We drive road and rail tunnels by drill and blast under contract, and build our own field equipment. We need a three-boom tunnel drilling jumbo with a fourth boom that carries a work basket, for our crews' large faces.

1. Thirty rigs a year.
2. Drill an arched face up to 14 m wide and 12 m high from one set-up, with holes parallel to the tunnel.
3. Holes 4.5 m deep in one pass with our stock steels: hexagon 35 mm, 5,525 mm long, T38 at the drill, 45 mm bit.
4. Drill bolt holes within 10° of square to roof and walls.
5. On at least two booms, join a second steel with no hand on the string.
6. Basket: 500 kg, floor 12 m up, guards to EN 280, cover from falling rock, controls inside.
7. Two operators run all the drills from one place, with a view over the work and a roof against small falling rock.
8. Tunnel supply: 380 V, 50 Hz, 194.5 kW from a 400 A outlet up to 90 m away. Water comes by 2 inch hose.
9. Between headings it moves without mains, at 12 km/h on the level and up a 20% ramp. At most 52 t.
10. Wheels from our fleet: 14.00-24 tyres, ten studs on 335 mm.
11. It stands safely on rough, wet floors with the booms out. No boom may sink if power or a hose fails.
12. Grit, water and falling rock are constant. Joints get one hand greasing a shift; wear parts are changed underground.
13. A middle-price machine: cost matters, but so do lost shifts.

Our works cuts, bends, welds, machines and paints steel, and assembles. Outside firms supply castings, forgings, extrusions, mouldings, heat treatment, hydraulics, drivelines and electrical gear.

**Design reasoning**

**What the face asks of the booms**

The hard cases are the crown at 12 m, the walls 7 m from the centre line, and a boom held level at full reach. I estimate 4 t for a drill boom with its feed, centred about 6 m ahead of its root: 4 × 9.81 × 6 = 235 kNm.

A boom reaches 6,675 mm from its lift axis and rises to 70°. Rolling the head moves the drill line round a circle of 1.0 m radius. From a root 2.29 m up, that reaches only 9.7 m. A longer boom would get there, but it loads its root more in every hole.

So only the centre boom sits low on the carrier. Each outer boom stands on a parallelogram lifting arm, which carries its root from 3.7 to 5.9 m and reaches 13.3 m. A single hinged arm would tip the boom's base as it rose; the second link keeps it upright.

**Lifting arms that the boom tries to twist**

The boom points forward while its arm points sideways, so the 235 kNm twists the arm. Two 30 mm cheeks and two 20 mm flanges form a closed box, with a bulkhead at each end to hold its shape. At its shallow end it encloses about 530 × 280 mm: 235 kNm / (2 × 530 × 280 × 20) = 40 MPa.

Two 90 mm cylinders give 292 kN. Their lever is shortest with the arm up, 685 mm, which leaves 200 kNm. Lifting 5 t at 2.04 m needs 100 kNm at the worst angle, where the lever is longer.

**One root for four booms**

Separate lift and swing cylinders are the usual choice. One 140 mm lift cylinder gives 354 kN × 0.533 m = 189 kNm at level, which is too little. I use two in a V: equal strokes lift, opposite strokes swing. Together they give 377 kNm. At 70° the lever falls to 180 mm and the pair gives 127 kNm, against an estimated 100 kNm.

The basket boom uses the same root. At thirty rigs that makes 120 sets a year, enough to pay for a pattern for the cast steel cross link, whose two crossing barrels would be awkward to weld. Its pins are 80 mm 42CrMo4 in bronze bushes. At full cylinder force a lift bush carries 354 kN / (80 × 65) = 68 MPa.

**Telescopes and wrist**

The drill boom is a 200 × 250 × 12 tube in a 250 × 300 × 12 tube, both S355, on eight nylon pads. Fully out, they still overlap by 1,255 mm. About 2.6 t centred 4.4 m beyond the mouth gives 112 kNm and 164 MPa in the inner tube.

The wrist repeats the V with 110 mm cylinders. Tilted 70° down to keep the head level, their lever is only 129 mm: 45 kNm, against about 37 kNm with the feed run out. This is a thin margin.

For roll I buy a closed helical actuator, since an open gear ring would fill with grit. It gives 18 kNm over 360°. Feed tilt runs from -5° to 85° and turns the feed toward the walls. Pushing, its 75 mm cylinder gives at least 22 kNm, against about 19 kNm with the feed run out and the drill at its nose.

**A 5.1 m stroke in a 7.1 m feed**

A direct cylinder with the drill's 5,140 mm travel would be over 10 m long when extended. Instead, a 63 mm cylinder moves half as far and carries rope sheaves that double its stroke. A valve holds it to 150 bar: 3,117 mm² × 15 MPa / 2 = 23.4 kN at the drill.

A single 10 mm rope would want a sheave of about 180 mm, and the beam's channel is 130 mm wide. Three 6 mm ropes run on a 116 mm pitch diameter and hold 97.8 kN together, a factor of 4.2. Each has a threaded end, so the three can be drawn up alike.

The feed extension pulls with 43 kN, so the rubber nose pad stays on the rock against the drill's 23 kN.

The beam is extruded 6063: 10,700 mm² of section weighs about 206 kg, where steel would weigh 600 kg at the far end of the boom. Some 640 m a year justifies the die. Stainless strips cover its ribs, and nylon liners run on them. Our extrusions come in 6 m lengths, so each beam has one butt weld.

Each outer feed has two grippers that swing a second steel into line, and a nose jaw that holds the coupling while the drill turns the thread.

**The basket**

Two 3 m stages put the floor at 3.2 + 10.85 × sin 65° + 0.19 = 13.2 m. The overlaps left are 790 and 980 mm. The levelling cylinder's shortest lever is 159 mm, so it gives 14 kNm. A basket of about 500 kg, with another 500 kg at its front rail, needs about 13 kNm. That leaves under a tenth, on an estimated mass that the changes below will raise, so the cylinder must be sized again with them.

The top rail stands 1,160 mm over the floor and the gate 1,110 mm. The roof can be set lower in 100 mm steps.

**Carrier, power and footing**

The cable cannot follow the rig between headings, so a 162 kW diesel drives all wheels hydrostatically. Low gear gives 4,400 × 20 = 88 kNm, or 128 kN at the tyres. A 20% ramp needs about 102 kN, including 3% rolling resistance.

For drilling there are three 55 kW packs, two 11 kW motors for water and air, and a 7.5 kVA transformer: 194.5 kW, about 370 A. The reel holds 100 m of cable.

The front jacks spread to 3.88 m. With every boom level and forward, about 70 t·m tips the rig and about 140 t·m holds it. The operators' floor rises 1.1 m, and the canopy another 0.7 m above it.

**How it is made**

At thirty a year, frame, arms and cradles are sawn hollow sections and profile-cut S355 plate, welded; the bores for the main pins are machined. Tanks and hoods are folded sheet. Axles, cylinders, drills, pumps and switchgear are bought.

**Hoses that survive the wrist**

Each drill boom's bundle runs over a tray on the boom, hangs in loops round the wrist, and passes a ring on a link that stays plumb as the head rolls. A drum on the feed cylinder takes up the drill's hoses. The nine valve banks on the carrier each have a board on a CAN bus. Three stop buttons in series drop the motors and valves.

**Assembly and service**

The frame is welded with its boom support. Jacks, axles, deck units, station and lifting arms follow. Booms are built on stands, feeds included, and each bolts on with twelve M20 screws. Pins come out once their keepers or circlips are off. Every bronze bush has its own grease way, so a tight one is not starved by a loose one. The price is 91 nipples a shift.

**Check against the brief**

- Volume: the processes suit thirty a year. Cost: not costed.
- Face: 13.3 m high; 14.6 m wide with the arms up and 16.4 m with them down. Reach met along each axis; the corners, where the controls narrow the ranges, are to be tested. At the side edges the full 43 kN, 6 m off the root, makes 258 kNm, where the swing cylinders drive about 110, and only about 60 while they also carry the boom. At the crown it makes 43 × 7.4 = 318 kNm, where the boom's weight and the root cylinders' pull hold about 186. Drilling is missed at both for now: drill and pad must push less there, so feed and extension need pressure valves that the controls can turn down. The side edges then get 60 / 6 = 10 kN for pad and bit together, and the crown 186 / 7.4 = 25 kN; to be tested. The valves' places and wiring are still to be worked out.
- Hole depth: 5.0 m from the pad's face, met.
- Bolt holes: the angle is met, 5° from square by feed tilt alone. With the feed crosswise, the full push would put 43 × 0.62 = 27 kNm on the 18 kNm roll drive, so drilling is missed here too until the same valves can turn it down. At 10 kN it makes 10 × 0.62 = 6 kNm; drilling is then to be tested. Rolling a crosswise feed that is run out, with its drill forward, would take over 20 kNm, so the operators draw it back first.
- Second steel: provided on two booms; handling to be tested.
- Basket: height met, controls fitted; 500 kg to be proof-tested once the levelling cylinder is sized. Cover missed: the roof ends about 0.87 m short of the front rail. It must reach further forward, on posts to suit, and then be proof-tested. Guards missed: rails and gate are high enough, but the rim stands only 94 mm over the floor, too low for EN 280's toe guard. The floor's 51 mm holes also let tools through. Nor does the gate shut and latch by itself, as EN 280 asks: it needs a closing spring and a latch that catches, or a switch that stops the boom. A rim 160 mm high would give 160 - 6 = 154 mm, with posts 30 mm shorter to keep the top rail where it is. Slots 14 mm wide would stop a 15 mm ball; a mesh laid on the floor would use up the spare 4 mm. How rim, posts and gate then fit together is still to be worked out.
- Operators: two desks under one canopy; view to be tested. Roof missed: the canopy rests on two 40 mm cylinders, and the whole station on one of 63 mm. Locking pins through the canopy's raised posts, clear of the cylinders inside, and through the station's masts must take the blows instead. Still to be worked out are the pins' size, from the heaviest rock and its fall, and how the operators draw them before they lower canopy or station. Rock impact is then to be tested.
- Supply: 370 A, 100 m and 2 inch water, met with the cable unwound. Turns left on the reel hold their heat; how many may stay there at 370 A must be worked out with the cable's maker. Power is missed by about 5% if every motor runs at full load at once: the 194.5 kW counts shaft power, and the motors' losses bring the draw to about 205 kW. Each pack's pumps must be ordered with a limit of 49 kW, 6 kW less than its motor gives: 205 - 18 = 187 kW, for somewhat slower drilling; the draw is then to be measured.
- Travel: 15 km/h by gearing and the ramp by calculation; both to be tested.
- Mass: 46 t estimated, under 52 t; to be weighed. The front axle may carry over 30 t of its 35 t rating.
- Wheels: tyre size and the ten holes on 335 mm, met. Studs missed: M20 bolts hold the wheels instead, and their fit in the fleet's wheels is to be tested. The axles must be ordered with studs and nuts to suit; their thread and seat are still to be taken from the fleet's wheels.
- Footing: about twofold forward. With all booms swung out to one side I estimate only 1.2, so the controls stop the third drill boom when two are already out on that side, wherever the basket is; to be tested.
- Holding: every boom cylinder has a load-holding valve; to be tested.
- Wear and greasing: provided for; life to be tested. Some carriage liners will need fitting by hand.
- Water: protection of the electric cabinet isn't shown. Its door has no seal, and only the sides have lips for one to press on. It needs lips above and below too and a seal all round, then a spray test.

One more trade-off: the rig travels tall or wide. Over its columns and lamps it is 3.4 m wide and 6.6 m high with the arms up, or 5.2 m wide and 4.5 m high with them down.

The model that follows doesn't yet have the basket's higher rim, finer floor, longer roof, safer gate and resized levelling cylinder, the cabinet's door seal and further lips, the locking pins of canopy and station, the push valves, the pump limit or the wheel studs. All but the last two hold up its release; those two can be settled with the suppliers.

design.py (build123d, millimetres) builds the pieces and their assembly, and ends with product, the parts list, where each made piece names the folder of its shop programs. Its other words: bodies: what moves as one, the first standing still; joins: how the copies of a body hold; joints: a tree, each at 0 in the pose drawn; stops: copies that meet at the end of a range; loops: pins that close a linkage; couples: gears, screws, belts and cables; cables: drawn only; order: each copy with the way it comes from, and how far; show: about six seconds of the product at work; carries: the load of its use; yearly: how many are made in a year; spec: the ratings, loads, sizes and flows of such a product; drives: what moves each axis; tools: tool points with their payload. Part 1 of 7:

FILE: design.py
"""Three-boom tunnel drilling jumbo with a basket boom.

Every link has its own frame: x forward or along the link, y to the driver's left, z up.
The rig as a whole faces -y, with its front axle over the origin.
"""

import functools
import math
from collections import defaultdict
from contextlib import contextmanager

from build123d import *


# Fits
RUN = 0.08  # play of a pin in its bore, taken off the pin
TIGHT = 0.09  # interference of a bush in its seat; its bore is turned as much oversize, and closes when pressed in
SNUG = 0.2  # a hole for a tube or boss that is welded in
CLAMP_HOLE = 6.6  # for the screws that hold a wide lug on the mill's table
SLIDE = 0.3  # play at each wear pad and slide guide; a pad is faced to suit its tubes, and greased as it is fitted
CLEAR = {3: 3.4, 6: 6.6, 8: 9, 10: 11, 12: 13.5, 16: 17.5, 20: 22, 24: 26}  # holes for screws
PITCH = {3: 0.5, 6: 1, 8: 1.25, 10: 1.5, 12: 1.75, 16: 2, 20: 2.5, 24: 3}

# Pins, bushes and forks
ROOT_PIN, ROOT_SEAT, ROOT_BUSH = 80, 95, 60  # pin, bush outside, bush length
WRIST_PIN, WRIST_SEAT, WRIST_BUSH = 60, 72, 45
AXLE_PIN, AXLE_SEAT, AXLE_BUSH = 100, 115, 70
FLANGE = 10  # thrust flange of a bush
KEEPER_T, KEEPER_R = 10, 62  # keeper plate: thickness, and its screws' distance from the pin
PIN_SCREWS = [(16, 0), (-16, 0)]  # in the end of a main pin: they keep it from turning
# Each bronze bush has a groove, a grease way and a nipple of its own, and takes lithium EP2 grease
NIPPLE_D, NIPPLE_PITCH, NIPPLE_SEAT, NIPPLE_ROOM = 10, 1, 8, 19  # DIN 71412: thread, its depth, and the hole for the grease gun in a keeper or washer
WAY_D, OUTLET_D, GROOVE_W, GROOVE_DEPTH = 8, 4, 5, 1.5  # the way along a pin, its cross hole, and the groove in a bush
PIN_WAYS = [(0, 18), (0, -18)]  # in a main pin, to the near and the far bush
HEAVY_PIN = 60  # the pins of a root cylinder
BIG_PIN, BIG_GAP, BIG_LUG, BIG_CROSS = 50, 91, 30, 110  # fork of a large cylinder: pin, gap, lug, offset of the cross joint
SMALL_PIN, SMALL_GAP, SMALL_LUG, SMALL_CROSS = 40, 71, 20, 90  # the same for the other cylinders
LIGHT_PIN, LIGHT_GRIP = 25, 61  # the pins of the nose jaws
CIRCLIP = {60: (57, 2, 2.15), 50: (47, 2, 2.15), 40: (37.5, 1.75, 1.85), 25: (23.9, 1.2, 1.3)}  # DIN 471: groove diameter, ring thickness, groove width

# Boom root
PLATE_GAP, PLATE_T, PLATE_W, PLATE_TOP, PLATE_LOW = 170, 50, 720, 230, -700  # boom plate, from the swing axis
PLATE_BOLTS = [(s * 315, z) for s in (1, -1) for z in (185, 95, 5, -85, -330, -660)]
ROOT_OFFSET, ROOT_GAP, ROOT_LUG, ROOT_EAR = 190, 300, 50, 40  # swing axis to lift axis, gap between the lugs, lug, ear
ROOT_FOOT = (270, -540)  # y, z of a root cylinder's cross joint on the plate
ROOT_EYE = (1750, 180, -420)  # its eye under the boom
SADDLE_T, SADDLE_W = 20, 600

# Boom tubes: width, height, wall
OUTER, MIDDLE, INNER = (250, 300, 12), (200, 250, 12), (150, 200, 12)
PAD_T = 13 - SLIDE
PAD_L, PAD_W, PAD_SCREW = 160, 150, 28
TAIL_PAD, PAD_SPIGOT = 150, 24
TUBE_START, BOOM_MOUTH, BOOM_LENGTH, BOOM_STROKE = 380, 3415, 5075, 1600  # from the lift axis
BOOM_TAIL, TELESCOPE_PIN = 560, 260

# Wrist, from the tilt axis
HEAD_START, HEAD_SEAM, HEAD_TUBE, HEAD_PIN = -1600, -480, -700, -600
HEAD_CHEEK, WRIST_EAR = 20, 30
WRIST_OFFSET, WRIST_GAP, WRIST_LUG = 150, 200, 40
WRIST_PLATE, WRIST_PLATE_T = 140, 40  # back of the wrist plate, from the swing axis
WRIST_FOOT = (190, 400)  # y, z of a wrist cylinder's cross joint
WRIST_EYE = (-1295, 150, 290)
ROLL_Z, ROLL_FLANGE, ROLL_FLANGE_T, ROLL_PCD, ROLL_BOLTS, ROLL_L, ROLL_W = 155, 350, 55, 310, 12, 810, 230
KNUCKLE_BOLTS, KNUCKLE_PCD, KNUCKLE_T, KNUCKLE_R, KNUCKLE_WALL, KNUCKLE_REAR, KNUCKLE_FRONT = 10, 170, 30, 165, 15, 590, 880
TILT_AXIS = (770, 620, 220)  # from the roll flange: ahead, sideways to the cradle, up
ARM_TUBE, ARM_WALL, ARM_CAP = 168, 16, 265
TILT_FOOT, TILT_EYE, TILT_SIDE = (230, -330), (1250, -90), 230  # tilt cylinder: x, z on the knuckle and on the cradle; y from the cradle

# Cradle and feed
CRADLE_FRONT, CRADLE_REAR, CRADLE_GAP, CRADLE_T, CRADLE_LID, CRADLE_LOW, CRADLE_TOP, CRADLE_HUB = 1870, -850, 140, 12, 20, -20, 190, 210
EXTEND_PIN, EXTEND_Z, EXTEND_STROKE, FEED_HOME = 1370, 125, 1800, 2650
BEAM_L, BEAM_W, BEAM_H, BEAM_WALL, CHANNEL_Z = 7100, 160, 180, 15, -38  # a feed's x runs from its front end
BEAM_JOINT = -1200  # the extrusion comes in 6 m lengths and is butt-welded where it bends least
RIB_Y, RIB_Z, RIB_T, STRIP_T, STRIP_LEG = 100, 77, 26, 2, 20
GUIDE_H, GUIDE_IN, GUIDE_OUT, GUIDE_BOLT, LINER_T = 60, 84, 140, 122, 3
DECK = RIB_Z + GUIDE_H / 2  # underside of sled and carriages, above the beam's centre
DRILL_Z, DRILL_TRAVEL, DRILL_X, DRILL_L = 270, 5140, -6135, 1093
SLED_L, SLED_T, CARRIAGE_T = 900, 25, 20
DRILL_BOLTS = [(x, y) for x in (-260, 260) for y in (-85, 85)]
DRUM_X, GUIDE_X, RAM_Z, SHEAVE_Z, SHEAVE_D = -6900, -2935, 5, 66, 116  # feed cylinder and rope sheaves in the beam
RAM_REAR, RAM_FRONT, RAM_PAD = -6810, -3025, 45
ROPE_D, ROPE_STUD, ROPE_PITCH = 6, 10, 13  # three compacted wire ropes of 32.6 kN pull each way: terminals' thread, and pitch on a sheave
ROPE_Z, TERMINAL_Z = [SHEAVE_Z + k * ROPE_PITCH for k in (1, 0, -1)], (88, 61, 34)  # on the sheaves, and at both ends, where a spanner passes
FEED_BAR = 150  # the setting of the feed's pressure-reducing valve
END_T, STINGER_Z, STINGER_D, STINGER_T, STINGER_DISC, ROD_WAY, ROD_BORE = 25, 180, 250, 70, 20, 70, 58
NOSE_L, NOSE_T, NOSE_LOW, NOSE_HALF, NARROW_LOW, NARROW_HALF, NOSE_TOP = 120, 20, -235, 200, -135, 105, 330  # the housing at a feed's front
JAW_PIN, JAW_TAIL, JAW_T, JAW_CLOSED = (145, 15), (-45, -150), 40, 30  # the nose jaw: its pin on the feed (y, z), its tail from there, degrees
GRIPPER_Y, GRIPPER_PARKED, CLAMP_STROKE = 205, -10, 15  # a rod gripper's pivot beside the beam's centre, and its lean when clear of the drill
MANIFOLD_X, GRIPPER_X, BRACKET_X, ROPE_X = -3870, (-515, -5155), -5400, -3600
BLOCK_L, BLOCK_H, BLOCK_T, BLOCK_BOLT = 200, 60, 110, 70  # spacer block on the beam's side
SHANK_D = 38  # T38 thread, for a drill steel of hexagon 35 x 5,525 with a 45 mm bit

# Poses: swing, lift, telescope, wrist tilt, wrist swing, roll, feed tilt, feed extension
POSES = {"centre": (-8.7, 12, 1360, -4.8, -3.9, -7.8, -3.7, 1480),
         "right": (-15.3, 6.7, 1425, -5.1, -6.6, 2.4, 6.6, 160),
         "left": (17.5, 1.1, 1560, 6.6, -18.4, -5.1, -4.4, 20)}
DRILL_POSES = {"centre": 0, "right": 0, "left": 1560}
GRIPPER_POSES = {"right": (14, GRIPPER_PARKED), "left": (30, GRIPPER_PARKED)}  # lean of the front and the rear one
BASKET_POSE = (7, 34, 2930, 1990)  # swing, lift, the two telescope stages
# Each axis reaches its ends by itself; toward the corners of the field, and where links would meet, the controller narrows the ranges.
SWING, LIFT, FEED_TILT, BASKET_LIFT = (-45, 45), (-30, 70), (-5, 85), (-25, 65)  # ranges
CENTRE_ROOT, BASKET_ROOT = (-125, 0, 2290), (-620, 0, 3200)

# Basket boom, from its lift axis, and basket, from its pivot
BASE_START, BASE_MOUTH, STAGE_TAIL, STAGE_MOUTH, STAGE_STROKE, BASKET_REACH = 250, 4130, 340, 4360, 3000, 4850
STAGE_RAM_X, STAGE_RAM_Z, SLEEVE_L, SLEEVE_T = 650, -260, 220, 12
LEVEL_FOOT, LEVEL_EYE, BASKET_HEAD_PIN, BASKET_CHEEK = (-180, -330), (950, 30), -170, 30
BASKET_X, BASKET_L, BASKET_W, BASKET_R, BASKET_FLOOR = 885, 1810, 1140, 200, 180  # middle, and sizes on the rails' centre line
BEARER, BEARER_Y, RIM_BAR = (80, 80, 5), 300, (40, 100, 3)
POST_D, POST_L, TOP_RAIL, MID_RAIL, INNER_RAIL_Y = 33.7, 495, 42.4, 33.7, -358  # rails and gate stand 1,100 or more over the floor, to EN 280
GATE_X, LATCH_X, LATCH_POST, GATE_OPEN = 230, 900, (60, 60, 4), 90  # the gate in the left side: its hinge post, and the rear face of its latch post
ROOF_X, ROOF_POST, ROOF_R, ROOF_BEND, ROOF_SLOPE, ROOF_W, ROOF_AHEAD, ROOF_T = 60, 60, 380, 1980, 14, 1400, 600, 3
COLLAR, COLLAR_Z, COLLAR_L, ROOF_STEP, ROOF_DROP = (101.6, 20), 1350, 225, 100, 400  # the roof is set lower in steps

# Lifting arms
ARM_X, ARM_Y, ARM_Z, ARM_L, ARM_RISE, ARM_ANGLE, ARM_RANGE = -1420, 420, 2470, 2040, 720, 58, (-12, 58)
ARM_W, ARM_T, ARM_CHEEK, ARM_GAP, ARM_EAR, BOSS_D, BOSS_L = 560, 20, 30, 600, 40, 150, 70
ARM_RAM_FOOT, ARM_RAM_EYE, ARM_RAM_X, WIDE_GAP = (700, 520), (1050, -350), 160, 121
COLUMN_ROOT, COLUMN_FOOT = (-165, 1675), 975  # boom root and underside of the column's box, from its lower pin
SEAT_T = 40

# Carrier: x from the front axle
TYRE_D, TYRE_W, RIM_D, WHEEL_Y, WHEEL_DISH, WHEEL_DISC, AXLE_Z, WHEELBASE = 1370, 375, 610, 1040, 220, 16, 690, 4500
RAIL, RAIL_Y, RAIL_Z, RAIL_FRONT, RAIL_REAR = (250, 400, 20), 425, 1100, 870, -8400  # the frame under the decks
RAIL_TOP, RAIL_LOW, RAIL_OUT, RAIL_IN = RAIL_Z + RAIL[1] / 2, RAIL_Z - RAIL[1] / 2, RAIL_Y + RAIL[0] / 2, RAIL_Y - RAIL[0] / 2
OUTRIGGER, SPREADER, OUTRIGGER_Y, OUTRIGGER_Z, SPREAD = (250, 350, 20), (206, 306, 16), 1240, 795, 480
OUTRIGGER_X = RAIL_FRONT + OUTRIGGER[0] / 2
JACK_Y, JACK_TOP, JACK_LOW, JACK_OUT, JACK_STROKE, FOOT_H, REAR_JACK_X = 190, 1220, 550, 390, 500, 140, -5950
NOSE_X, COWL_Z, MUDGUARD_R, HALF_WIDTH = 1330, 1410, 780, 1440
OSCILLATION = 5  # the rear axle rocks so far each way
CROSS_BAR, DECK_T, DECK_JOINTS = (120, 120, 8), 15, (-1980, -3400, -4820, -6250)
DECK_Z = RAIL_TOP + CROSS_BAR[1] + DECK_T
TOWER_Y, TOWER_T, TOWER_BACK, TOWER_FOOT = 270, 30, -1800, 40  # the boom support's box
HOOD_FRONT, HOOD_REAR, HOOD_Z = -4190, -6150, 2640
REEL_X, REEL_Z, REEL_IN, REEL_OUT, REEL_R, REEL_DISC, REEL_DRUM, SPOKES = -7270, 1930, 900, 1470, 890, 1250, 900, 10
STATION_Z, STATION_FRONT, STATION_REAR, STATION_Y, STATION_STROKE, STATION_CORNER = 2700, -2000, -3900, 1120, 1100, 300
MAST_X, MAST, MAST_SLEEVE, MAST_TOP = -4000, (180, 180, 12), (200, 200, 8), 3400  # the station's guides
CANOPY_POST, CANOPY_SLEEVE, CANOPY_X, CANOPY_Y, CANOPY_STROKE = (140, 140, 8), (160, 160, 8), -3200, 440, 700
CANOPY_Z, CANOPY_H, CANOPY_FRONT, CANOPY_L, CANOPY_W, CANOPY_FLARE, CANOPY_T = 4850, 180, -2130, 1640, 2180, 80, 8

# Materials and finishes
S355, CRMO, BRONZE, NYLON = "structural steel S355", "alloy steel 42CrMo4", "phosphor bronze", "PA6"
ORANGE, DARK, LIGHT, YELLOW, BLACK = "#e8651a paint", "#484b4e paint", "#d8d6d2 paint", "#e6a520 paint", "#1e1f21 paint"
GREY, ZINC, CHROME = "#66696b paint", "zinc steel", "chrome"

X, Y, Z = Vector(1, 0, 0), Vector(0, 1, 0), Vector(0, 0, 1)
SIDES = (1, -1)
PIECES = {}


def register(make, entry, title=None):
    """Enters a piece in the parts list, under the name of its function."""
    make = functools.cache(make)
    make.title = title or make.__name__[5:].replace("_", " ").capitalize()
    PIECES[make.title] = entry
    return make


def made(material, finish, **words):
    return lambda make: register(make, {"folder": make.__name__[5:], "material": material, "finish": finish, **words})


def bought(name, finish, kg, material="mild steel S235", **words):
    return lambda make: register(make, {"bought": name, "finish": finish, "grams": round(kg * 1000), "material": material, **words})


def tapped(d, at, way, depth, male=False, pitch=None):
    """A thread of a bought unit."""
    return {"male": male, "d": d, "pitch": pitch or PITCH[d], "from": list(at), "to": list(Vector(at) + way * depth)}


# ---------------------------------------------------------------- sketches and features

def flat(x=0, y=0, z=0):
    return Location((x, y, z))


def side(x=0, y=0, z=0):
    """Stands a plate upright along x: its sketch is the view from the right."""
    return Plane((x, y, z), X, -Y).location


def across(x=0, y=0, z=0):
    """Stands a plate upright across x: its sketch is the view from the front."""
    return Plane((x, y, z), Y, X).location


def toward(at, way, x=None):
    """Points a round piece's z along way."""
    return Plane(at, x if x is not None else (Y if abs(Vector(way).X) > 0.9 else X - way * X.dot(way)), way).location


def lying(at, way, up=None):
    """Points a bar's x along way."""
    way = Vector(way).normalized()
    up = up if up is not None else (-X if abs(way.Z) > 0.999 else Z - way * Z.dot(way))
    return Plane(at, way, up).location


def polar(r, degrees):
    return r * math.cos(math.radians(degrees)), r * math.sin(math.radians(degrees))


def ring_of(count, pcd, start=0):
    return [polar(pcd / 2, start + 360 * k / count) for k in range(count)]


def rim(points):
    """A closed wire, counter-clockwise. (x, y) is a corner, (x, y, r) a round of radius r about that centre; r < 0 is hollow."""
    rounds = [(Vector(p[0], p[1]), p[2] if len(p) > 2 else 0) for p in points]
    runs, edges = [], []
    for (a, ra), (b, rb) in zip(rounds, rounds[1:] + rounds[:1]):
        heading = math.atan2((b - a).Y, (b - a).X) - math.asin((rb - ra) / (b - a).length)
        out = Vector(math.sin(heading), -math.cos(heading))
        runs.append((a + out * ra, b + out * rb, Vector(math.cos(heading), math.sin(heading))))
    for (start, end, heading), following in zip(runs, runs[1:] + runs[:1]):
        edges.append(Edge.make_line(start, end))
        if (following[0] - end).length > 1e-6:
            edges.append(Edge.make_tangent_arc(end, heading, following[0]))
    return Wire(edges)


def outline(points, holes=(), windows=()):
    """A plate's sketch: a rim (or the diameter of a disc), round holes (x, y, d), and windows."""
    circle = lambda x, y, d: Wire.make_circle(d / 2, Plane((x, y, 0), X, Z))
    edge = rim(points) if isinstance(points, list) else circle(0, 0, points)
    return Face(edge, [circle(*hole) for hole in holes] + [rim(window) for window in windows])


def rect(x0, x1, y0, y1, r=0):
    return [(x0 + r, y0 + r, r), (x1 - r, y0 + r, r), (x1 - r, y1 - r, r), (x0 + r, y1 - r, r)]


def centred(w, h, r=0):
    return rect(-w / 2, w / 2, -h / 2, h / 2, r)


def mirrored(half):
    """An outline that is symmetric about its y axis, from its right half, listed upward."""
    return half + [(-p[0], *p[1:]) for p in reversed(half) if p[0]]


def holes(spots, d):
    return [(x, y, d) for x, y in spots]


def lug(reach, r, back, ahead, bore, more=()):
    """A lug with its bore at the origin and its foot at x = -reach, from y = back to y = ahead."""
    return outline([(-reach, back), (0, 0, r), (-reach, ahead)], [(0, 0, bore), *more])


def keeper_holes(x=0, y=0, degrees=0):
    """The two tapped holes beside a main pin."""
    return [(x + dx, y + dy, 12) for dx, dy in ring_of(2, 2 * KEEPER_R, degrees)]


def hollow(w, h, wall):
    """A rectangular hollow section across x."""
    return Plane.YZ * outline(centred(w, h, 2 * wall), windows=[centred(w - 2 * wall, h - 2 * wall, wall)])


def pipe(d, wall=None):
    return Plane.YZ * outline(d, [(0, 0, d - 2 * wall)] if wall else ())


def bar(w, h):
    return Plane.YZ * outline(centred(w, h))


def half_section(points):
    """The section (r, z) of a turned piece."""
    return Plane.XZ * Face(Wire.make_polygon(points))


def rod(at, way, d, length, mode=Mode.ADD):
    with Locations(toward(at, way)):
        Cylinder(d / 2, length, align=(Align.CENTER, Align.CENTER, Align.MIN), mode=mode)


def drill(at, way, d, depth):
    rod(at, way, d, depth, Mode.SUBTRACT)


def tap(at, way, d, depth):
    """A blind thread, with the drilled hole that runs on under it."""
    drill(at, way, d, depth)
    drill(at, way, round(d - PITCH[d], 1), depth + 2 * PITCH[d])


def grease_way(at, way, depth, out=None, wall=0):
    """A nipple's thread and the way under it; at depth an outlet leaves toward out, through wall. Gives the holes: mouth, way, diameter, depth."""
    at = Vector(at)
    ways = [(at, way, NIPPLE_D, NIPPLE_SEAT), (at, way, WAY_D, depth + WAY_D)]
    if wall:
        ways.append((at + way * depth + out * wall, -out, OUTLET_D, wall))
    for hole in ways:
        drill(*hole)
    drill(at, way, NIPPLE_D - NIPPLE_PITCH, NIPPLE_SEAT + 2 * NIPPLE_PITCH)
    return ways


def twin_ways(spots, top, r, depths):
    """A way from each spot on a pin's end to one of its two bushes."""
    return [hole for (x, y), depth in zip(spots, depths)
            for hole in grease_way((x, y, top), -Z, depth, Vector(x, y).normalized(), r - math.hypot(x, y))]


def block(x0, x1, y0, y1, z0, z1, r=0, mode=Mode.ADD):
    extrude(Pos(0, 0, z0) * outline(rect(x0, x1, y0, y1, r)), z1 - z0, dir=Z, mode=mode)


def allowance(t, angle, radius):
    """The flat length of a bend, and its k factor."""
    k = 0.38 if radius <= t else 0.43 if radius <= 3 * t else 0.5
    return math.radians(abs(angle)) * (radius + k * t), k


def folded(blank, t, bends):
    """Folds a flat blank along lines across x. bends: (x where the bend starts, angle, inside radius)."""
    size = blank.bounding_box()
    strip = lambda x0, x1: (blank & outline(rect(x0, x1, size.min.Y - 1, size.max.Y + 1))).faces()
    x, place = size.min.X, Location()
    with BuildPart() as p:
        for start, angle, radius in [*bends, (size.max.X, 0, 0)]:
            for leg in strip(x, start) if start > x + 0.01 else ():
                extrude(place * leg, t, dir=Plane(place).z_dir)
            if angle:
                length, _ = allowance(t, angle, radius)
                centre = t + radius if angle > 0 else -radius
                for zone in strip(start, start + length):
                    span = zone.bounding_box()
                    section = across(start) * outline(rect(span.min.Y, span.max.Y, 0, t))
                    revolve(place * section, Axis((start, 0, centre), -Y * math.copysign(1, angle)).located(place), abs(angle))
                place = place * Pos(start, 0, centre) * Rot(0, -angle, 0) * Pos(-start - length, 0, -centre)
                x = start + length
    p.part.blank, p.part.bends, p.part.thickness = blank, bends, t
    return p.part


def bent(section, route):
    """A tube from the origin along x, bent to the left in the xy plane. route: straight lengths and (angle, radius)."""
    place = Location()
    with BuildPart() as p:
        for step in route:
            if isinstance(step, tuple):
                angle, radius = step
                centre = math.copysign(radius, angle)
                revolve(place * section, Axis((0, centre, 0), Z * math.copysign(1, angle)).located(place), abs(angle))
                place = place * Pos(0, centre) * Rot(0, 0, angle) * Pos(0, -centre)
            else:
                extrude(place * section, step, dir=Plane(place).x_dir)
                place = place * Pos(step, 0)
    p.part.route = route
    return p.part


# ---------------------------------------------------------------- standard parts; screws are class 10.9, and go in with thread-locking compound

CAP_HEAD = {3: 5.5, 6: 10, 8: 13, 12: 18, 16: 24, 20: 30}
HEXAGON = {8: (13, 5.3), 10: (16, 6.4), 12: (18, 7.5), 16: (24, 10), 20: (30, 12.5), 24: (36, 15)}  # across flats, head height


@functools.cache
def hex_bolt(d, length):
    def make():
        flats, head = HEXAGON[d]
        with BuildPart() as p:
            with BuildSketch():
                RegularPolygon(flats / 2, 6, major_radius=False)
            extrude(amount=head)
            rod((0, 0, 0), -Z, d, length)
        return p.part
    return register(make, {"bought": f"ISO4017 M{d}x{length}"}, f"Bolt M{d}x{length}")


@functools.cache
def cap_screw(d, length):
    def make():
        with BuildPart() as p:
            rod((0, 0, 0), Z, CAP_HEAD[d], d)
            rod((0, 0, 0), -Z, d, length)
        return p.part
    return register(make, {"bought": f"ISO4762 M{d}x{length}"}, f"Cap screw M{d}x{length}")


NUT_H = 8.4


@functools.partial(register, entry={"bought": "ISO4032 M10"})
def make_nut():
    with BuildPart() as p:
        with BuildSketch():
            RegularPolygon(HEXAGON[10][0] / 2, 6, major_radius=False)
            Circle(5, mode=Mode.SUBTRACT)
        extrude(amount=NUT_H)
    return p.part


NIPPLE_THREAD = 5.5


@bought("grease nipple DIN 71412 A M10x1", ZINC, 0.007, threads=[tapped(NIPPLE_D, (0, 0, 0), -Z, NIPPLE_THREAD, True, NIPPLE_PITCH)])
def make_grease_nipple():
    with BuildPart() as p:
        with BuildSketch():
            RegularPolygon(5.5, 6, major_radius=False)
        extrude(amount=3)
        revolve(half_section([(0, 3), (3.3, 3), (2.4, 6), (3.25, 7.5), (3.25, 8.5), (2, 10.5), (0, 10.5)]), Axis.Z)
        rod((0, 0, 0), -Z, NIPPLE_D, NIPPLE_THREAD)
    return p.part


def circlip(d):
    groove, t, _ = CIRCLIP[d]
    with BuildPart() as p:
        extrude(outline(d + min(10, d / 4), [(0, 0, groove)]), t)
        block(0, d, -3, 3, 0, t, mode=Mode.SUBTRACT)
    return p.part


@bought("circlip DIN 471 60x2", "blackened steel", 0.013, "spring steel", flexible=True)
def make_heavy_circlip():
    return circlip(HEAVY_PIN)


@bought("circlip DIN 471 50x2", "blackened steel", 0.011, "spring steel", flexible=True)
def make_big_circlip():
    return circlip(BIG_PIN)


@bought("circlip DIN 471 40x1.75", "blackened steel", 0.006, "spring steel", flexible=True)
def make_small_circlip():
    return circlip(SMALL_PIN)


@bought("circlip DIN 471 25x1.2", "blackened steel", 0.002, "spring steel", flexible=True)
def make_light_circlip():
    return circlip(LIGHT_PIN)


# ---------------------------------------------------------------- pins, bushes, cross joints

def clevis_pin(d, grip):
    """A headed pin; the head stands on z = 0, and a circlip closes the far end."""
    groove, _, width = CIRCLIP[d]
    r, neck = (d - RUN) / 2, -grip - 0.3
    with BuildPart() as p:
        revolve(half_section([(0, neck - 8), (r - 1, neck - 8), (r, neck - 7), (r, neck - width), (groove / 2, neck - width), (groove / 2, neck),
                              (r, neck), (r, 0), (d / 2 + 5, 0), (d / 2 + 5, 7), (d / 2 + 4, 8), (0, 8)]), Axis.Z)
    p.part.d, p.part.grip = d, grip
    return p.part


def pin_ways(d, grip, ear, length):
    """The grease ways of a main pin, between ears so thick and in bushes so long."""
    near = ear + 0.5 + FLANGE + length / 2
    return twin_ways(PIN_WAYS, 0, d / 2, (near, grip - near))


def main_pin(d, gap, ear, length):
    """A plain pin, flush with its lugs; its keeper is screwed to the end at z = 0. length is that of its bushes."""
    r, grip = (d - RUN) / 2, gap + 2 * ear
    with BuildPart() as p:
        revolve(half_section([(0, -grip), (r - 1, -grip), (r, 1 - grip), (r, -1), (r - 1, 0), (0, 0)]), Axis.Z)
        for x, y in PIN_SCREWS:
            tap((x, y, 0), -Z, 12, 24)
        ways = pin_ways(d, grip, ear, length)
    p.part.d, p.part.grip, p.part.ways = d, grip, ways
    return p.part


def grease_groove(r, z):
    """The section of the groove round a bore of radius r."""
    return Plane.XZ * outline(rect(r - 1, r + GROOVE_DEPTH, z - GROOVE_W / 2, z + GROOVE_W / 2))


def bush(bore, seat, length, flange=FLANGE, greased=True):
    """A bronze bush; its flange stands on z = 0."""
    r, outside = (bore + TIGHT) / 2, (seat + TIGHT) / 2
    collar = [(outside, 0), (seat / 2 + 12, 0), (seat / 2 + 12, flange), (r, flange)] if flange else [(outside, 0), (r, 0)]
    with BuildPart() as p:
        revolve(half_section([(r, -length), (outside - 1, -length), (outside, 1 - length), *collar]), Axis.Z)
        if greased:
            revolve(grease_groove(r, -length / 2), Axis.Z, mode=Mode.SUBTRACT)
    return p.part


@made(CRMO, ZINC)
def make_heavy_pin():
    return clevis_pin(HEAVY_PIN, BIG_GAP + 2 * BIG_LUG)


@made(CRMO, ZINC)
def make_big_pin():
    return clevis_pin(BIG_PIN, BIG_GAP + 2 * BIG_LUG)


@made(CRMO, ZINC)
def make_small_pin():
    return clevis_pin(SMALL_PIN, SMALL_GAP + 2 * SMALL_LUG)


@made(CRMO, ZINC)
def make_light_pin():
    return clevis_pin(LIGHT_PIN, LIGHT_GRIP)


@made(CRMO, ZINC)
def make_nose_pin():
    return clevis_pin(LIGHT_PIN, NOSE_L)


@made(CRMO, ZINC)
def make_telescope_root_pin():
    return clevis_pin(BIG_PIN, OUTER[0] + 2 * ROOT_EAR)


@made(CRMO, ZINC)
def make_telescope_head_pin():
    return clevis_pin(BIG_PIN, MIDDLE[0] + 2 * HEAD_CHEEK)


@made(CRMO, ZINC)
def make_extension_pin():
    return clevis_pin(SMALL_PIN, CRADLE_GAP + 2 * CRADLE_T)


@made(CRMO, ZINC)
def make_swing_pin():
    return main_pin(ROOT_PIN, ROOT_GAP, ROOT_LUG, ROOT_BUSH)


@made(CRMO, ZINC)
def make_lift_pin():
    return main_pin(ROOT_PIN, OUTER[0], ROOT_EAR, ROOT_BUSH)


@made(CRMO, ZINC)
def make_wrist_swing_pin():
    return main_pin(WRIST_PIN, WRIST_GAP, WRIST_LUG, WRIST_BUSH)


@made(CRMO, ZINC)
def make_wrist_tilt_pin():
    return main_pin(WRIST_PIN, MIDDLE[0], WRIST_EAR, WRIST_BUSH)


@made(S355, ZINC)
def make_keeper():
    with BuildPart() as p:
        extrude(outline([(KEEPER_R, 0, 16), (0, 0, 46), (-KEEPER_R, 0, 16), (0, 0, 46)],
                [*holes([*PIN_SCREWS, *ring_of(2, 2 * KEEPER_R)], CLEAR[12]), *holes(PIN_WAYS, NIPPLE_ROOM)]), KEEPER_T / 2, both=True)
    return p.part


@made(BRONZE, BRONZE)
def make_root_bush():
    return bush(ROOT_PIN, ROOT_SEAT, ROOT_BUSH)


@made(BRONZE, BRONZE)
def make_wrist_bush():
    return bush(WRIST_PIN, WRIST_SEAT, WRIST_BUSH)


@made(BRONZE, BRONZE)
def make_cradle_bush():
    return bush(AXLE_PIN, AXLE_SEAT, AXLE_BUSH)


def cross_block(pin, gap, offset):
    """The block of a cylinder's cross joint: an upright bore at the origin and a level one ahead of it, each with its nipple."""
    w = gap - 1
    with BuildPart() as p:
        extrude(Pos(-w / 2, 0) * bar(w, w), offset + w)
        drill((0, 0, -w / 2), Z, pin, w)
        drill((offset, -w / 2, 0), Y, pin, w)
        ways = [*grease_way((0, w / 2, 0), -Y, (w - pin) / 2), *grease_way((offset, 0, w / 2), -Z, (w - pin) / 2)]
    p.part.ways = ways
    return p.part


@made(CRMO, ORANGE)
def make_root_cross_block():
    return cross_block(HEAVY_PIN, BIG_GAP, BIG_CROSS)


@made(CRMO, ORANGE)
def make_wrist_cross_block():
    return cross_block(SMALL_PIN, SMALL_GAP, SMALL_CROSS)


def link_body(d, height, width, offset, stock=0):
    """A cross link as cast: an upright barrel, a level barrel, and the web between them. It parts at y = 0."""
    r, draft = d / 2, math.tan(math.radians(2))
    with BuildPart() as p:
        top = height / 2 + stock
        Cylinder(r, 2 * top)
        if stock:  # draft on the barrel's ends
            ends = [(0, -top), (r + 1, r * draft - top), (r + 1, top - r * draft), (0, top)]
            extrude(across() * outline(mirrored(ends)), r + 1, both=True, mode=Mode.INTERSECT)
        reach = width / 2 + stock
        barrel = [(offset, -reach), (offset + r - reach * draft, -reach), (offset + r, 0), (offset + r - reach * draft, reach), (offset, reach)]
        with BuildSketch() as section:
            add(outline(barrel))
            fillet(section.vertices().sort_by(Axis.X)[-1], 200)
        revolve(axis=Axis((offset, 0, 0), Y))
        for x, rise in ((0, height / 2 - 20), (offset, r - 8)):
            with BuildSketch(Plane((x, 0, 0), Z, X)):
                Ellipse(rise, r - 9)
        loft()
        fillet(p.edges(Select.NEW), 10)
    return p.part


def cross_link(d, height, width, offset, seat, length):
    with BuildPart() as p:
        add(link_body(d, height, width, offset))
        for centre, way, span in (((0, 0, 0), Z, height), ((offset, 0, 0), Y, width)):
            drill(Vector(centre) - way * span / 2, way, seat - 8, span)
            for s in SIDES:
                drill(Vector(centre) + way * s * span / 2, way * -s, seat, length + 2)
    return p.part


ROOT_LINK = (170, ROOT_GAP - 2 * FLANGE - 1, OUTER[0] - 2 * FLANGE - 1, ROOT_OFFSET, ROOT_SEAT, ROOT_BUSH)
WRIST_LINK = (130, WRIST_GAP - 2 * FLANGE - 1, MIDDLE[0] - 2 * FLANGE - 1, WRIST_OFFSET, WRIST_SEAT, WRIST_BUSH)


@made("cast steel", ORANGE)
def make_root_link():
    return cross_link(*ROOT_LINK)


@made("cast steel", ORANGE)
def make_wrist_link():
    return cross_link(*WRIST_LINK)


# Covers the far end of a level pin, and reads its link's slope against the plumb line
@bought("inclinometer, CANopen, 24 V, IP67", "#b9b060 paint", 1.6, "aluminium 6061-T6")
def make_inclinometer():
    with BuildPart() as p:
        extrude(outline(2 * KEEPER_R + 26, holes(ring_of(2, 2 * KEEPER_R), CLEAR[12])), KEEPER_T)
        rod((0, 0, KEEPER_T), Z, 92, 22)
    return p.part


# ---------------------------------------------------------------- hydraulic cylinders, bought

class Ram:
    """A cylinder with its load-holding valve. The barrel's origin is its base pin, the rod's its own pin; both lie along x.

    An end is ("eye", pin, width), ("ball", pin, gap), ("fork", pin, gap, lug), ("stud", thread) or ("plain", 0).
    """

    def __init__(self, title, bore, rod_d, outside, closed, stroke, base, tip, finish=DARK, valve=Z, dress=None, threads=(), bare=None, sensor=False):
        self.bore, self.rod_d, self.outside, self.closed, self.stroke = bore, rod_d, outside, closed, stroke
        self.base, self.tip, self.valve, self.dress = base, tip, valve, dress
        self.neck = {"plain": 0, "stud": 0, "eye": 0.9 * base[1], "ball": 2 * base[1]}[base[0]]
        self.gland = closed - (bare or {"stud": 10, "eye": 1.5 * tip[1], "fork": 2.3 * tip[1]}[tip[0]])
        self.floor = self.gland - 50 - stroke - 40  # where the piston stands when the cylinder is closed
        name = f"hydraulic cylinder {bore}/{rod_d} x {stroke}, 230 bar, with load-holding valve" + " and stroke sensor" * sensor
        steel = lambda d, hole, length: math.pi / 4 * (d * d - hole * hole) * length * 7.85e-6
        studs = [tapped(base[1], (0, 0, 0), -X, base[1], male=True)] if base[0] == "stud" else []
        self.barrel = register(self.make_barrel, {"bought": name, "finish": finish, "material": S355, "threads": [*studs, *threads],
                                                  "grams": round(steel(outside, bore, self.gland - self.neck) + steel(outside, 0,
                                                          90)) * 1000}, title + " barrel")
        studs = [tapped(tip[1], (0, 0, 0), -X, 35)] if tip[0] == "stud" else []
        self.rod = register(self.make_rod, {"bought": name, "finish": CHROME, "material": CRMO, "threads": studs,
                                            "grams": round(steel(rod_d, 0, closed - self.floor) + steel(bore, 0, 40)) * 1000}, title + " rod")
        if base[0] == "ball":
            self.ball = register(self.make_ball, {"bought": name, "finish": CHROME, "material": "bearing steel 100Cr6",
                    "grams": round(base[1] ** 3 * 0.007)}, title + " ball")

    def push(self):
        """Newtons at 230 bar."""
        return round(math.pi / 4 * self.bore ** 2 * 23, -3)

    def pull(self):
        return round(math.pi / 4 * (self.bore ** 2 - self.rod_d ** 2) * 23, -3)

    def make_barrel(self):
        kind, pin = self.base[:2]
        with BuildPart() as p:
            rod((self.neck, 0, 0), X, self.outside, self.gland - self.neck)
            if self.valve is not None:
                with Locations(lying((self.neck + 200, 0, 0), X, self.valve)):
                    with Locations((0, 0, self.outside / 2 + 10)):
                        Box(120, 0.5 * self.outside, 50)
            if kind == "stud":
                rod((0, 0, 0), -X, pin, pin)
            elif kind != "plain":
                width = self.base[2] if kind == "eye" else 0.88 * pin
                r = (0.85 if kind == "eye" else 1.16) * pin
                rod((0, -width / 2, 0), Y, 2 * r, width)
                block(0, self.neck + 5, -min(width, self.outside * 0.6) / 2, min(width, self.outside * 0.6) / 2, -0.6 * pin, 0.6 * pin)
                if kind == "ball":
                    Sphere(0.76 * pin + 0.05, mode=Mode.SUBTRACT)
                else:
                    drill((0, -width / 2, 0), Y, pin, width)
            if self.dress:
                self.dress()
            drill((self.floor, 0, 0), X, self.bore, self.stroke + 40)
            drill((self.floor, 0, 0), X, self.rod_d + 0.2, self.gland - self.floor)
        return p.part

    def make_rod(self):
        kind, pin = self.tip[:2]
        piston = self.floor - self.closed
        with BuildPart() as p:
            rod((piston, 0, 0), X, self.bore - 0.2, 40)
            rod((piston, 0, 0), X, self.rod_d, -piston - {"stud": 0, "eye": 0.6 * pin, "fork": 1.6 * pin}[kind])
            if kind == "stud":
                drill((0, 0, 0), -X, pin, 35)
            elif kind == "eye":
                rod((0, -self.tip[2] / 2, 0), Y, 1.7 * pin, self.tip[2])
                drill((0, -self.tip[2] / 2, 0), Y, pin, self.tip[2])
            else:
                gap, ear = self.tip[2:]
                extrude(side() * outline([(-2.1 * pin, -0.8 * pin), (0, 0, 0.9 * pin), (-2.1 * pin, 0.8 * pin)], [(0, 0, pin)]), gap / 2 + ear,
                        both=True)
                block(-1.4 * pin, pin, -gap / 2, gap / 2, -pin, pin, mode=Mode.SUBTRACT)
        return p.part

    def make_ball(self):
        """The inner ring of the spherical bearing, with its spacers."""
        _, pin, gap = self.base
        with BuildPart() as p:
            Sphere(0.76 * pin, rotation=(90, 0, 0))
            rod((0, 0.5 - gap / 2, 0), Y, pin + 6, gap - 1)
            drill((0, -gap, 0), Y, pin, 2 * gap)
        return p.part


def feed_ram_pads():
    """Two shoes on the feed cylinder's barrel: they slide in the beam's channel and carry the carriages."""
    for x in (RAM_PAD, RAM_FRONT - RAM_REAR - RAM_PAD):
        block(x - 40, x + 40, -22, 22, CHANNEL_Z + SLIDE - RAM_Z, DECK - RAM_Z)
        for s in SIDES:
            drill((x + s * 20, 0, DECK - RAM_Z), -Z, 16, 30)


BIG_EYE, SMALL_EYE = ("eye", BIG_PIN, BIG_GAP - 1), ("eye", SMALL_PIN, SMALL_GAP - 1)
ROOT_RAM = Ram("Root cylinder", 140, 80, 160, 1380, 1025, ("ball", HEAVY_PIN, BIG_GAP), ("fork", HEAVY_PIN, BIG_GAP, BIG_LUG), valve=Z, sensor=True)
WRIST_RAM = Ram("Wrist cylinder", 110, 50, 127, 1025, 750, ("ball", SMALL_PIN, SMALL_GAP), ("fork", SMALL_PIN, SMALL_GAP, SMALL_LUG), valve=-Z,
        sensor=True)
TELESCOPE_RAM = Ram("Telescope cylinder", 90, 70, 110, BOOM_LENGTH + HEAD_PIN - TELESCOPE_PIN, BOOM_STROKE,
                    ("eye", BIG_PIN, OUTER[0] - 1), ("eye", BIG_PIN, MIDDLE[0] - 50), valve=None, sensor=True)
TILT_RAM = Ram("Tilt cylinder", 75, 45, 90, 990, 650, BIG_EYE, ("eye", BIG_PIN, 60), valve=None)
EXTEND_RAM = Ram("Extension cylinder", 63, 40, 76, EXTEND_PIN - FEED_HOME - EXTEND_STROKE - BRACKET_X, EXTEND_STROKE,
                 ("eye", SMALL_PIN, CRADLE_GAP - 1), SMALL_EYE, valve=None)
FEED_PADS = [x + s * 20 for x in (RAM_PAD, RAM_FRONT - RAM_REAR - RAM_PAD) for s in SIDES]
FEED_RAM = Ram("Feed cylinder", 63, 45, 76, RAM_FRONT + BEAM_L, DRILL_TRAVEL // 2, ("plain", 0), ("stud", 20), valve=None, dress=feed_ram_pads,
               threads=[tapped(16, (x, 0, DECK - RAM_Z), -Z, 30) for x in FEED_PADS], bare=RAM_REAR + BEAM_L)


# ---------------------------------------------------------------- boom root, shared by all four booms

@made(S355, ORANGE)
def make_boom_plate():
    with BuildPart() as p:
        extrude(outline(rect(-PLATE_W / 2, PLATE_W / 2, PLATE_LOW, PLATE_TOP, 35), holes(PLATE_BOLTS, CLEAR[20]), [rect(-110, 110, -600, -300, 60)]),
                PLATE_T / 2, both=True)
    return p.part


@made(S355, ORANGE)
def make_swing_lug():
    with BuildPart() as p:
        extrude(lug(PLATE_GAP, 90, -140, 140, ROOT_PIN, keeper_holes()), ROOT_LUG / 2, both=True)
    return p.part


@made(S355, ORANGE)
def make_root_foot_lug():
    with BuildPart() as p:
        extrude(lug(PLATE_GAP, 60, -75, 75, HEAVY_PIN), BIG_LUG / 2, both=True)
    return p.part


@made(S355, ORANGE)
def make_root_ear():
    with BuildPart() as p:
        extrude(outline([(0, 0, 95), (TUBE_START, -120), (760, -120), (900, -40), (900, 40), (760, 120), (TUBE_START, 120)],
                [(0, 0, ROOT_PIN), (TELESCOPE_PIN, 0, BIG_PIN), *keeper_holes()]), ROOT_EAR / 2, both=True)
    return p.part


def pad_places(size, x):
    """The middle of each inner wall of a tube at x: point, and the way out through that wall."""
    w, h, wall = size
    return [(X * x + way * s * (span / 2 - wall), way * s) for way, span in ((Y, w), (Z, h)) for s in SIDES]


def boom_tube(size, length, mouth=12, tail=True):
    """A telescope tube, tapped for the screws that peg the pads in its mouth, and reamed for the pads on its tail."""
    wall = size[2]
    with BuildPart() as p:
        extrude(hollow(*size), length)
        for at, way in pad_places(size, length - PAD_L / 2 - 20) if mouth else ():
            for s in SIDES:
                drill(at + way.cross(X) * s * PAD_SCREW, way, mouth, wall)
        for at, way in pad_places(size, TAIL_PAD / 2 + 15) if tail else ():
            drill(at, way, PAD_SPIGOT, wall)
    return p.part


@made(S355, ORANGE)
def make_boom_outer_tube():
    return boom_tube(OUTER, BOOM_MOUTH - TUBE_START, tail=False)


@made(S355, DARK)
def make_boom_inner_tube():
    return boom_tube(MIDDLE, BOOM_LENGTH + HEAD_TUBE - BOOM_TAIL, mouth=None)


@made(NYLON, "#d8d2b8 plastic")
def make_mouth_pad():
    with BuildPart() as p:
        extrude(outline(centred(PAD_L, PAD_W), [(0, s * PAD_SCREW, 12.5) for s in SIDES]), PAD_T / 2, both=True)
    return p.part


@made(NYLON, "#d8d2b8 plastic")
def make_tail_pad():
    with BuildPart() as p:
        revolve(half_section([(0, -10), (PAD_SPIGOT / 2 - 1, -10), (PAD_SPIGOT / 2 + 0.04, -9), (PAD_SPIGOT / 2 + 0.04, 0), (TAIL_PAD / 2, 0),
                (TAIL_PAD / 2, PAD_T - 2), (TAIL_PAD / 2 - 2, PAD_T), (0, PAD_T)]), Axis.Z)
    return p.part


def collar(size):
    """The frame that stiffens a tube's mouth."""
    w, h, wall = size
    return outline(centred(w + 60, h + 60, 30), (), [centred(w + SNUG, h + SNUG, 2 * wall)])


@made(S355, ORANGE)
def make_outer_collar():
    with BuildPart() as p:
        extrude(collar(OUTER), 7.5, both=True)
    return p.part


@made(S355, ORANGE)
def make_saddle_plate():
    with BuildPart() as p:
        extrude(outline([(1000, -SADDLE_W / 2), (2020, -SADDLE_W / 2), (2330, -90), (2330, 90), (2020, SADDLE_W / 2), (1000, SADDLE_W / 2)]),
                SADDLE_T / 2, both=True)
    return p.part


SADDLE_Z = -OUTER[1] / 2 - SADDLE_T


@made(S355, ORANGE)
def make_saddle_lug():
    with BuildPart() as p:
        extrude(lug(SADDLE_Z - ROOT_EYE[2], 62, -90, 290, HEAVY_PIN, holes([(-240, -40), (-240, 220)], CLAMP_HOLE)), BIG_LUG / 2, both=True)
    return p.part


@made(S355, ORANGE)
def make_saddle_rib():
    with BuildPart() as p:
        extrude(outline([(0, 0), (SADDLE_W / 2 - OUTER[0] / 2 - 15, 0), (SADDLE_W / 2 - OUTER[0] / 2 - 15, 20), (20, 240), (0, 240)]), 7.5, both=True)
    return p.part


STRAP_T, STRAP_R, STRAP_L, STRAP_DROP, STRAP_X = 8, 120, 300, 490, 1200


@made(S355, ORANGE)
def make_guard_strap():
    """The U that shields the root cylinders from below."""
    floor, leg, bend = SADDLE_W - 2 * STRAP_R, STRAP_DROP - STRAP_R, allowance(STRAP_T, 90, STRAP_R)[0]
    blank = outline(rect(0, 2 * leg + 2 * bend + floor, 0, STRAP_L))
    return folded(blank, STRAP_T, [(leg, 90, STRAP_R), (leg + bend + floor, 90, STRAP_R)])


# ---------------------------------------------------------------- drill boom: hose tray, head and wrist

TRAY = (140, 60, 5)
TRAY_L, TRAY_Z = 1650, 235


@made(S355, ORANGE)
def make_hose_tray():
    with BuildPart() as p:
        extrude(hollow(*TRAY), TRAY_L)
    return p.part


@made(S355, ORANGE)
def make_tray_post():
    with BuildPart() as p:
        extrude(outline(mirrored([(90, 0), (60, 240, 30)]), windows=[rect(-TRAY[0] / 2 - 0.5, TRAY[0] / 2 + 0.5, TRAY_Z - OUTER[1] / 2 - TRAY[1] / 2,
                255, 8)]), 6, both=True)
    return p.part


@made(S355, ORANGE)
def make_head_cheek():
    with BuildPart() as p:
        extrude(outline([(HEAD_START, -150), (HEAD_START + 130, -210), (HEAD_SEAM, -210), (HEAD_SEAM, 80), (HEAD_TUBE - 150, 90),
                (HEAD_TUBE - 300, 125), (HEAD_START, 125)], [(HEAD_PIN, 0, BIG_PIN + 0.3)]), HEAD_CHEEK / 2, both=True)
    return p.part


@made(S355, ORANGE)
def make_wrist_ear():
    with BuildPart() as p:
        extrude(outline([(HEAD_SEAM, -210), (-300, -210), (0, 0, 85), (HEAD_SEAM, 80)], [(0, 0, WRIST_PIN), *keeper_holes()]), WRIST_EAR / 2,
                both=True)
    return p.part


@made(S355, ORANGE)
def make_head_floor():
    with BuildPart() as p:
        extrude(outline(rect(HEAD_START + 130, -330, -MIDDLE[0] / 2, MIDDLE[0] / 2)), 6, both=True)
    return p.part


@made(S355, ORANGE)
def make_head_deck():
    with BuildPart() as p:
        extrude(outline([(HEAD_START, -130), (-1480, -265), (-1120, -265), (-1020, -130), (-1020, 130), (-1120, 265), (-1480, 265),
                (HEAD_START, 130)]), 10, both=True)
    return p.part


HEAD_DECK = MIDDLE[1] / 2 + 20


@made(S355, ORANGE)
def make_head_lug():
    with BuildPart() as p:
        extrude(lug(WRIST_EYE[2] - HEAD_DECK, 39, -70, 220, SMALL_PIN), SMALL_LUG / 2, both=True)
    return p.part


HOOP_X, HOOP_FOOT, HOOP_W, HOOP_H, HOOP_R = -700, 72, 530, 395, 60


@made(S355, ORANGE)
def make_mat_hoop():
    """Keeps the rubber mat off the wrist cylinders."""
    return bent(pipe(26.9, 2.6), [HOOP_H - HOOP_R, (90, HOOP_R), HOOP_W - 2 * HOOP_R, (90, HOOP_R), HOOP_H - HOOP_R])


@made(S355, ORANGE)
def make_hoop_bracket():
    """Stands out from a head cheek, along y."""
    reach = HOOP_W / 2 - MIDDLE[0] / 2 - HEAD_CHEEK
    with BuildPart() as p:
        extrude(outline([(-55, 0), (55, 0), (0, reach, 24)]), 6, both=True)
    return p.part


EYE_D, EYE_REACH, HEAD_EYE = 164, 115, (-520, -170)


@made(S355, ORANGE)
def make_hose_eye():
    """A loop that carries the hose bundle; its foot is at y = 0."""
    with BuildPart() as p:
        extrude(outline([(-30, 0), (30, 0), (0, EYE_REACH, 98)], [(0, EYE_REACH, EYE_D)]), 10, both=True)
    return p.part


WRIST_TOP, MAT_L, MAT_T, MAT_SCREWS = 490, 1160, 8, (-150, 150)

@made(S355, ORANGE)
def make_wrist_plate():
    bolts = [(x, y + ROLL_Z, 16) for x, y in ring_of(ROLL_BOLTS, ROLL_PCD, 15)]
    with BuildPart() as p:
        extrude(outline(mirrored([(110, -120, 35), (225, 250, 35), (225, WRIST_TOP - 35, 35)]), [(0, ROLL_Z, 120), *bolts]), WRIST_PLATE_T / 2,
                both=True)
        for x in MAT_SCREWS:
            tap((x, WRIST_TOP, 0), -Y, 10, 20)
    return p.part


def wrist_mat(*bends):
    """Shields the wrist cylinders from falling rock, and lies on the hoop; x runs backward from its screws."""
    return folded(outline(rect(-20, MAT_L, -260, 260, 15), [(0, y, CLEAR[10]) for y in MAT_SCREWS]), MAT_T, bends)


@made("rubber NR", "black rubber")
def make_wrist_mat():
    return wrist_mat((60, -7, 6000))


@made("rubber NR", "black rubber")
def make_arched_wrist_mat():
    return wrist_mat((30, 25, 150), (130, -22, 1000))


@made(S355, ORANGE)
def make_mat_strip():
    """Clamps the mat's edge."""
    with BuildPart() as p:
        extrude(outline(centred(30, 400, 5), [(0, y, CLEAR[10]) for y in MAT_SCREWS]), 2.5, both=True)
    return p.part


@made(S355, ORANGE)
def make_wrist_rib():
    with BuildPart() as p:
        extrude(outline([(0, 0), (140, 0), (140, 12), (20, 55), (0, 55)]), 7.5, both=True)
    return p.part


@made(S355, ORANGE)
def make_wrist_swing_lug():
    with BuildPart() as p:
        extrude(lug(WRIST_PLATE, 80, -105, 105, WRIST_PIN, keeper_holes()), WRIST_LUG / 2, both=True)
    return p.part


@made(S355, ORANGE)
def make_wrist_foot_lug():
    with BuildPart() as p:
        extrude(lug(WRIST_PLATE, 44, -58, 58, SMALL_PIN), SMALL_LUG / 2, both=True)
    return p.part


ROLL_UNIT = "helical rotary actuator, 360 deg, 18 kNm at 207 bar, with counterbalance valve"


@bought(ROLL_UNIT, DARK, 105)
def make_roll_shaft():
    with BuildPart() as p:
        extrude(across(-ROLL_FLANGE_T) * outline(ROLL_FLANGE, holes(ring_of(ROLL_BOLTS, ROLL_PCD, 15), CLEAR[16])), ROLL_FLANGE_T - 20)
        rod((-20, 0, 0), X, 270, 19)
        rod((-1, 0, 0), X, 150, 440)
        rod((400, 0, 0), X, 190, 39)
    return p.part


@bought(ROLL_UNIT, ORANGE, 135, threads=[tapped(20, (ROLL_L, y, z), -X, 40) for y, z in ring_of(KNUCKLE_BOLTS, KNUCKLE_PCD)])
def make_roll_housing():
    with BuildPart() as p:
        extrude(across() * outline(centred(ROLL_W, ROLL_W, 75)), ROLL_L)
        drill((0, 0, 0), X, 150.2, 439.2)
        drill((399.8, 0, 0), X, 190.2, 39.4)
        for y, z in ring_of(KNUCKLE_BOLTS, KNUCKLE_PCD):
            drill((ROLL_L, y, z), -X, 20, 40)
    return p.part


# ---------------------------------------------------------------- knuckle

KNUCKLE_TOP, KNUCKLE_SADDLE = 146, TILT_AXIS[2] - 20  # its plates, and the wrap's legs that cradle the cross tube


def knuckle_section():
    return [(KNUCKLE_R, KNUCKLE_TOP), (-KNUCKLE_R, KNUCKLE_TOP), (0, 0, KNUCKLE_R)]


@made(S355, ORANGE)
def make_knuckle_plate():
    """Bolted to the roll actuator's end, inside the wrap."""
    with BuildPart() as p:
        extrude(outline(knuckle_section(), holes(ring_of(KNUCKLE_BOLTS, KNUCKLE_PCD), CLEAR[20])), KNUCKLE_T / 2, both=True)
    return p.part


@made(S355, ORANGE)
def make_knuckle_back():
    with BuildPart() as p:
        extrude(outline(knuckle_section(), windows=[centred(ROLL_W + 4, ROLL_W + 4, 77)]), KNUCKLE_WALL / 2, both=True)
    return p.part


@made(S355, ORANGE)
def make_knuckle_wrap():
    """A plate rolled to a U round the roll axis; x runs down one leg and up the other."""
    length, (x, _, z) = 2 * KNUCKLE_SADDLE + allowance(KNUCKLE_WALL, 180, KNUCKLE_R)[0], TILT_AXIS
    drop, shoulder = KNUCKLE_SADDLE - KNUCKLE_TOP, x - ARM_TUBE / 2 - 12
    blank = outline([(0, KNUCKLE_FRONT), (0, shoulder), (drop, KNUCKLE_REAR), (length - drop, KNUCKLE_REAR), (length, shoulder), (length, KNUCKLE_FRONT)])
    saddles = [Pos(end, x) * outline(ARM_TUBE + SNUG) for end in (KNUCKLE_SADDLE - z, length - KNUCKLE_SADDLE + z)]
    return folded((blank - saddles).face(), KNUCKLE_WALL, [(KNUCKLE_SADDLE, 180, KNUCKLE_R)])


LINK_POST, LINK_HUB, LINK_HUB_D, LINK_T, LINK_END, RING_DROP, RING_T = 50, 50, 70, 40, (135, -320), 190, 20  # the hanging link and its ring
LINK_X, LINK_BORE = ROLL_L + KNUCKLE_T + LINK_POST + LINK_HUB / 2 + 0.3, SMALL_PIN + 2  # it hangs loosely, so that grit falls out


@made(S355, ORANGE)
def make_link_post():
    """Stands on the knuckle plate, on the roll axis."""
    groove, _, width = CIRCLIP[SMALL_PIN]
    r, neck = (SMALL_PIN - RUN) / 2, LINK_POST + LINK_HUB + 0.6
    with BuildPart() as p:
        revolve(half_section([(0, 0), (LINK_HUB_D / 2, 0), (LINK_HUB_D / 2, LINK_POST), (r, LINK_POST), (r, neck), (groove / 2, neck),
                (groove / 2, neck + width), (r, neck + width), (r, neck + 7), (r - 1, neck + 8), (0, neck + 8)]), Axis.Z)
    return p.part


@made(S355, ORANGE)
def make_link_hub():
    with BuildPart() as p:
        revolve(half_section([(LINK_BORE / 2, 0), (LINK_HUB_D / 2, 0), (LINK_HUB_D / 2, LINK_HUB), (LINK_BORE / 2, LINK_HUB)]), Axis.Z)
    return p.part


@made(S355, ORANGE)
def make_hose_link():
    """Hangs plumb while the knuckle rolls, and so keeps the hose bundle under it."""
    with BuildPart() as p:
        extrude(outline([(22, -LINK_HUB_D / 2), (-22, -LINK_HUB_D / 2), (LINK_END[0] - 45, LINK_END[1] + 50), (*LINK_END, 45),
                (LINK_END[0] - 5, LINK_END[1] + 65)], [(*LINK_END, 20)]), LINK_T / 2, both=True)
    return p.part


@made(S355, ORANGE)
def make_hose_ring():
    with BuildPart() as p:
        extrude(outline([(0, 0, 34), (-30, -85), (0, -RING_DROP, 100), (30, -85)], [(0, 0, CLEAR[20]), (0, -RING_DROP, EYE_D)]), RING_T / 2, both=True)
    return p.part


AXLE_SCREWS, STUB_SCREWS = [(0, s * 28) for s in SIDES], [(0, s * 13) for s in SIDES]  # they hold the end washers, and keep them from turning
AXLE_WAYS = [(s * 28, 0) for s in SIDES]
ARM_END = TILT_AXIS[1] - CRADLE_HUB / 2 - FLANGE - 20.5  # the tube ends at the stub axle's collar


@made(S355, ORANGE)
def make_knuckle_tube():
    with BuildPart() as p:
        extrude(pipe(ARM_TUBE, ARM_WALL), ARM_CAP + ARM_END)
        for s in SIDES:
            tap((0, s * (ARM_TUBE - ARM_WALL) / 2, 0), X, 8, 18)
    return p.part


@made(S355, "#b9b060 paint")
def make_knuckle_cap():
    with BuildPart() as p:
        extrude(outline(ARM_TUBE + 8, holes(ring_of(2, ARM_TUBE - ARM_WALL), CLEAR[8])), 3, both=True)
    return p.part


@made(S355, ORANGE)
def make_stub_axle():
    """z = 0 is the collar's back, where it is welded to the knuckle tube."""
    spigot, r, end = ARM_TUBE / 2 - ARM_WALL - 0.3, (AXLE_PIN - RUN) / 2, 21 + CRADLE_HUB + 2 * FLANGE
    with BuildPart() as p:
        revolve(half_section([(0, -100), (spigot - 2, -100), (spigot, -98), (spigot, 0), (84, 0), (84, 20), (r, 20), (r, end - 1), (r - 1, end),
                (0, end)]), Axis.Z)
        for x, y in AXLE_SCREWS:
            tap((x, y, end), -Z, 16, 30)
        near = 0.5 + FLANGE + AXLE_BUSH / 2
        ways = twin_ways(AXLE_WAYS, end, AXLE_PIN / 2, (near, near + CRADLE_HUB - AXLE_BUSH))
    p.part.ways = ways
    return p.part


@made(S355, ZINC)
def make_axle_washer():
    with BuildPart() as p:
        extrude(outline(140, [*holes(AXLE_SCREWS, CLEAR[16]), *holes(AXLE_WAYS, NIPPLE_ROOM)]), 7.5, both=True)
    return p.part


@made(S355, ORANGE)
def make_tilt_anchor():
    with BuildPart() as p:
        extrude(outline([(0, 0, 115), (*TILT_FOOT, 55)], [(0, 0, ARM_TUBE + SNUG), (*TILT_FOOT, BIG_PIN),
                *holes([(130, -100), (50, -160)], CLAMP_HOLE)]), BIG_LUG / 2, both=True)
    return p.part


# ---------------------------------------------------------------- cradle

STUB_D, HUB_D = 100, 144
GUIDE_L, SHORT_GUIDE_L = 300, 140
CRADLE_SEATS = (CRADLE_FRONT - 220, CRADLE_REAR + 220)


@made(S355, ORANGE)
def make_cradle_side():
    top, (x, z) = CRADLE_TOP - CRADLE_LID, TILT_EYE
    with BuildPart() as p:
        extrude(outline([(CRADLE_REAR, 40), (-330, CRADLE_LOW), (0, 0, 125), (330, CRADLE_LOW), (x - 200, CRADLE_LOW), (x, z, 85),
                (x + 190, -170, 35), (x + 290, CRADLE_LOW), (CRADLE_FRONT, CRADLE_LOW), (CRADLE_FRONT, top), (CRADLE_REAR, top)],
                [(0, 0, HUB_D + SNUG), (x, z, STUB_D + SNUG), (EXTEND_PIN, EXTEND_Z, SMALL_PIN + 0.3)]), CRADLE_T / 2, both=True)
    return p.part
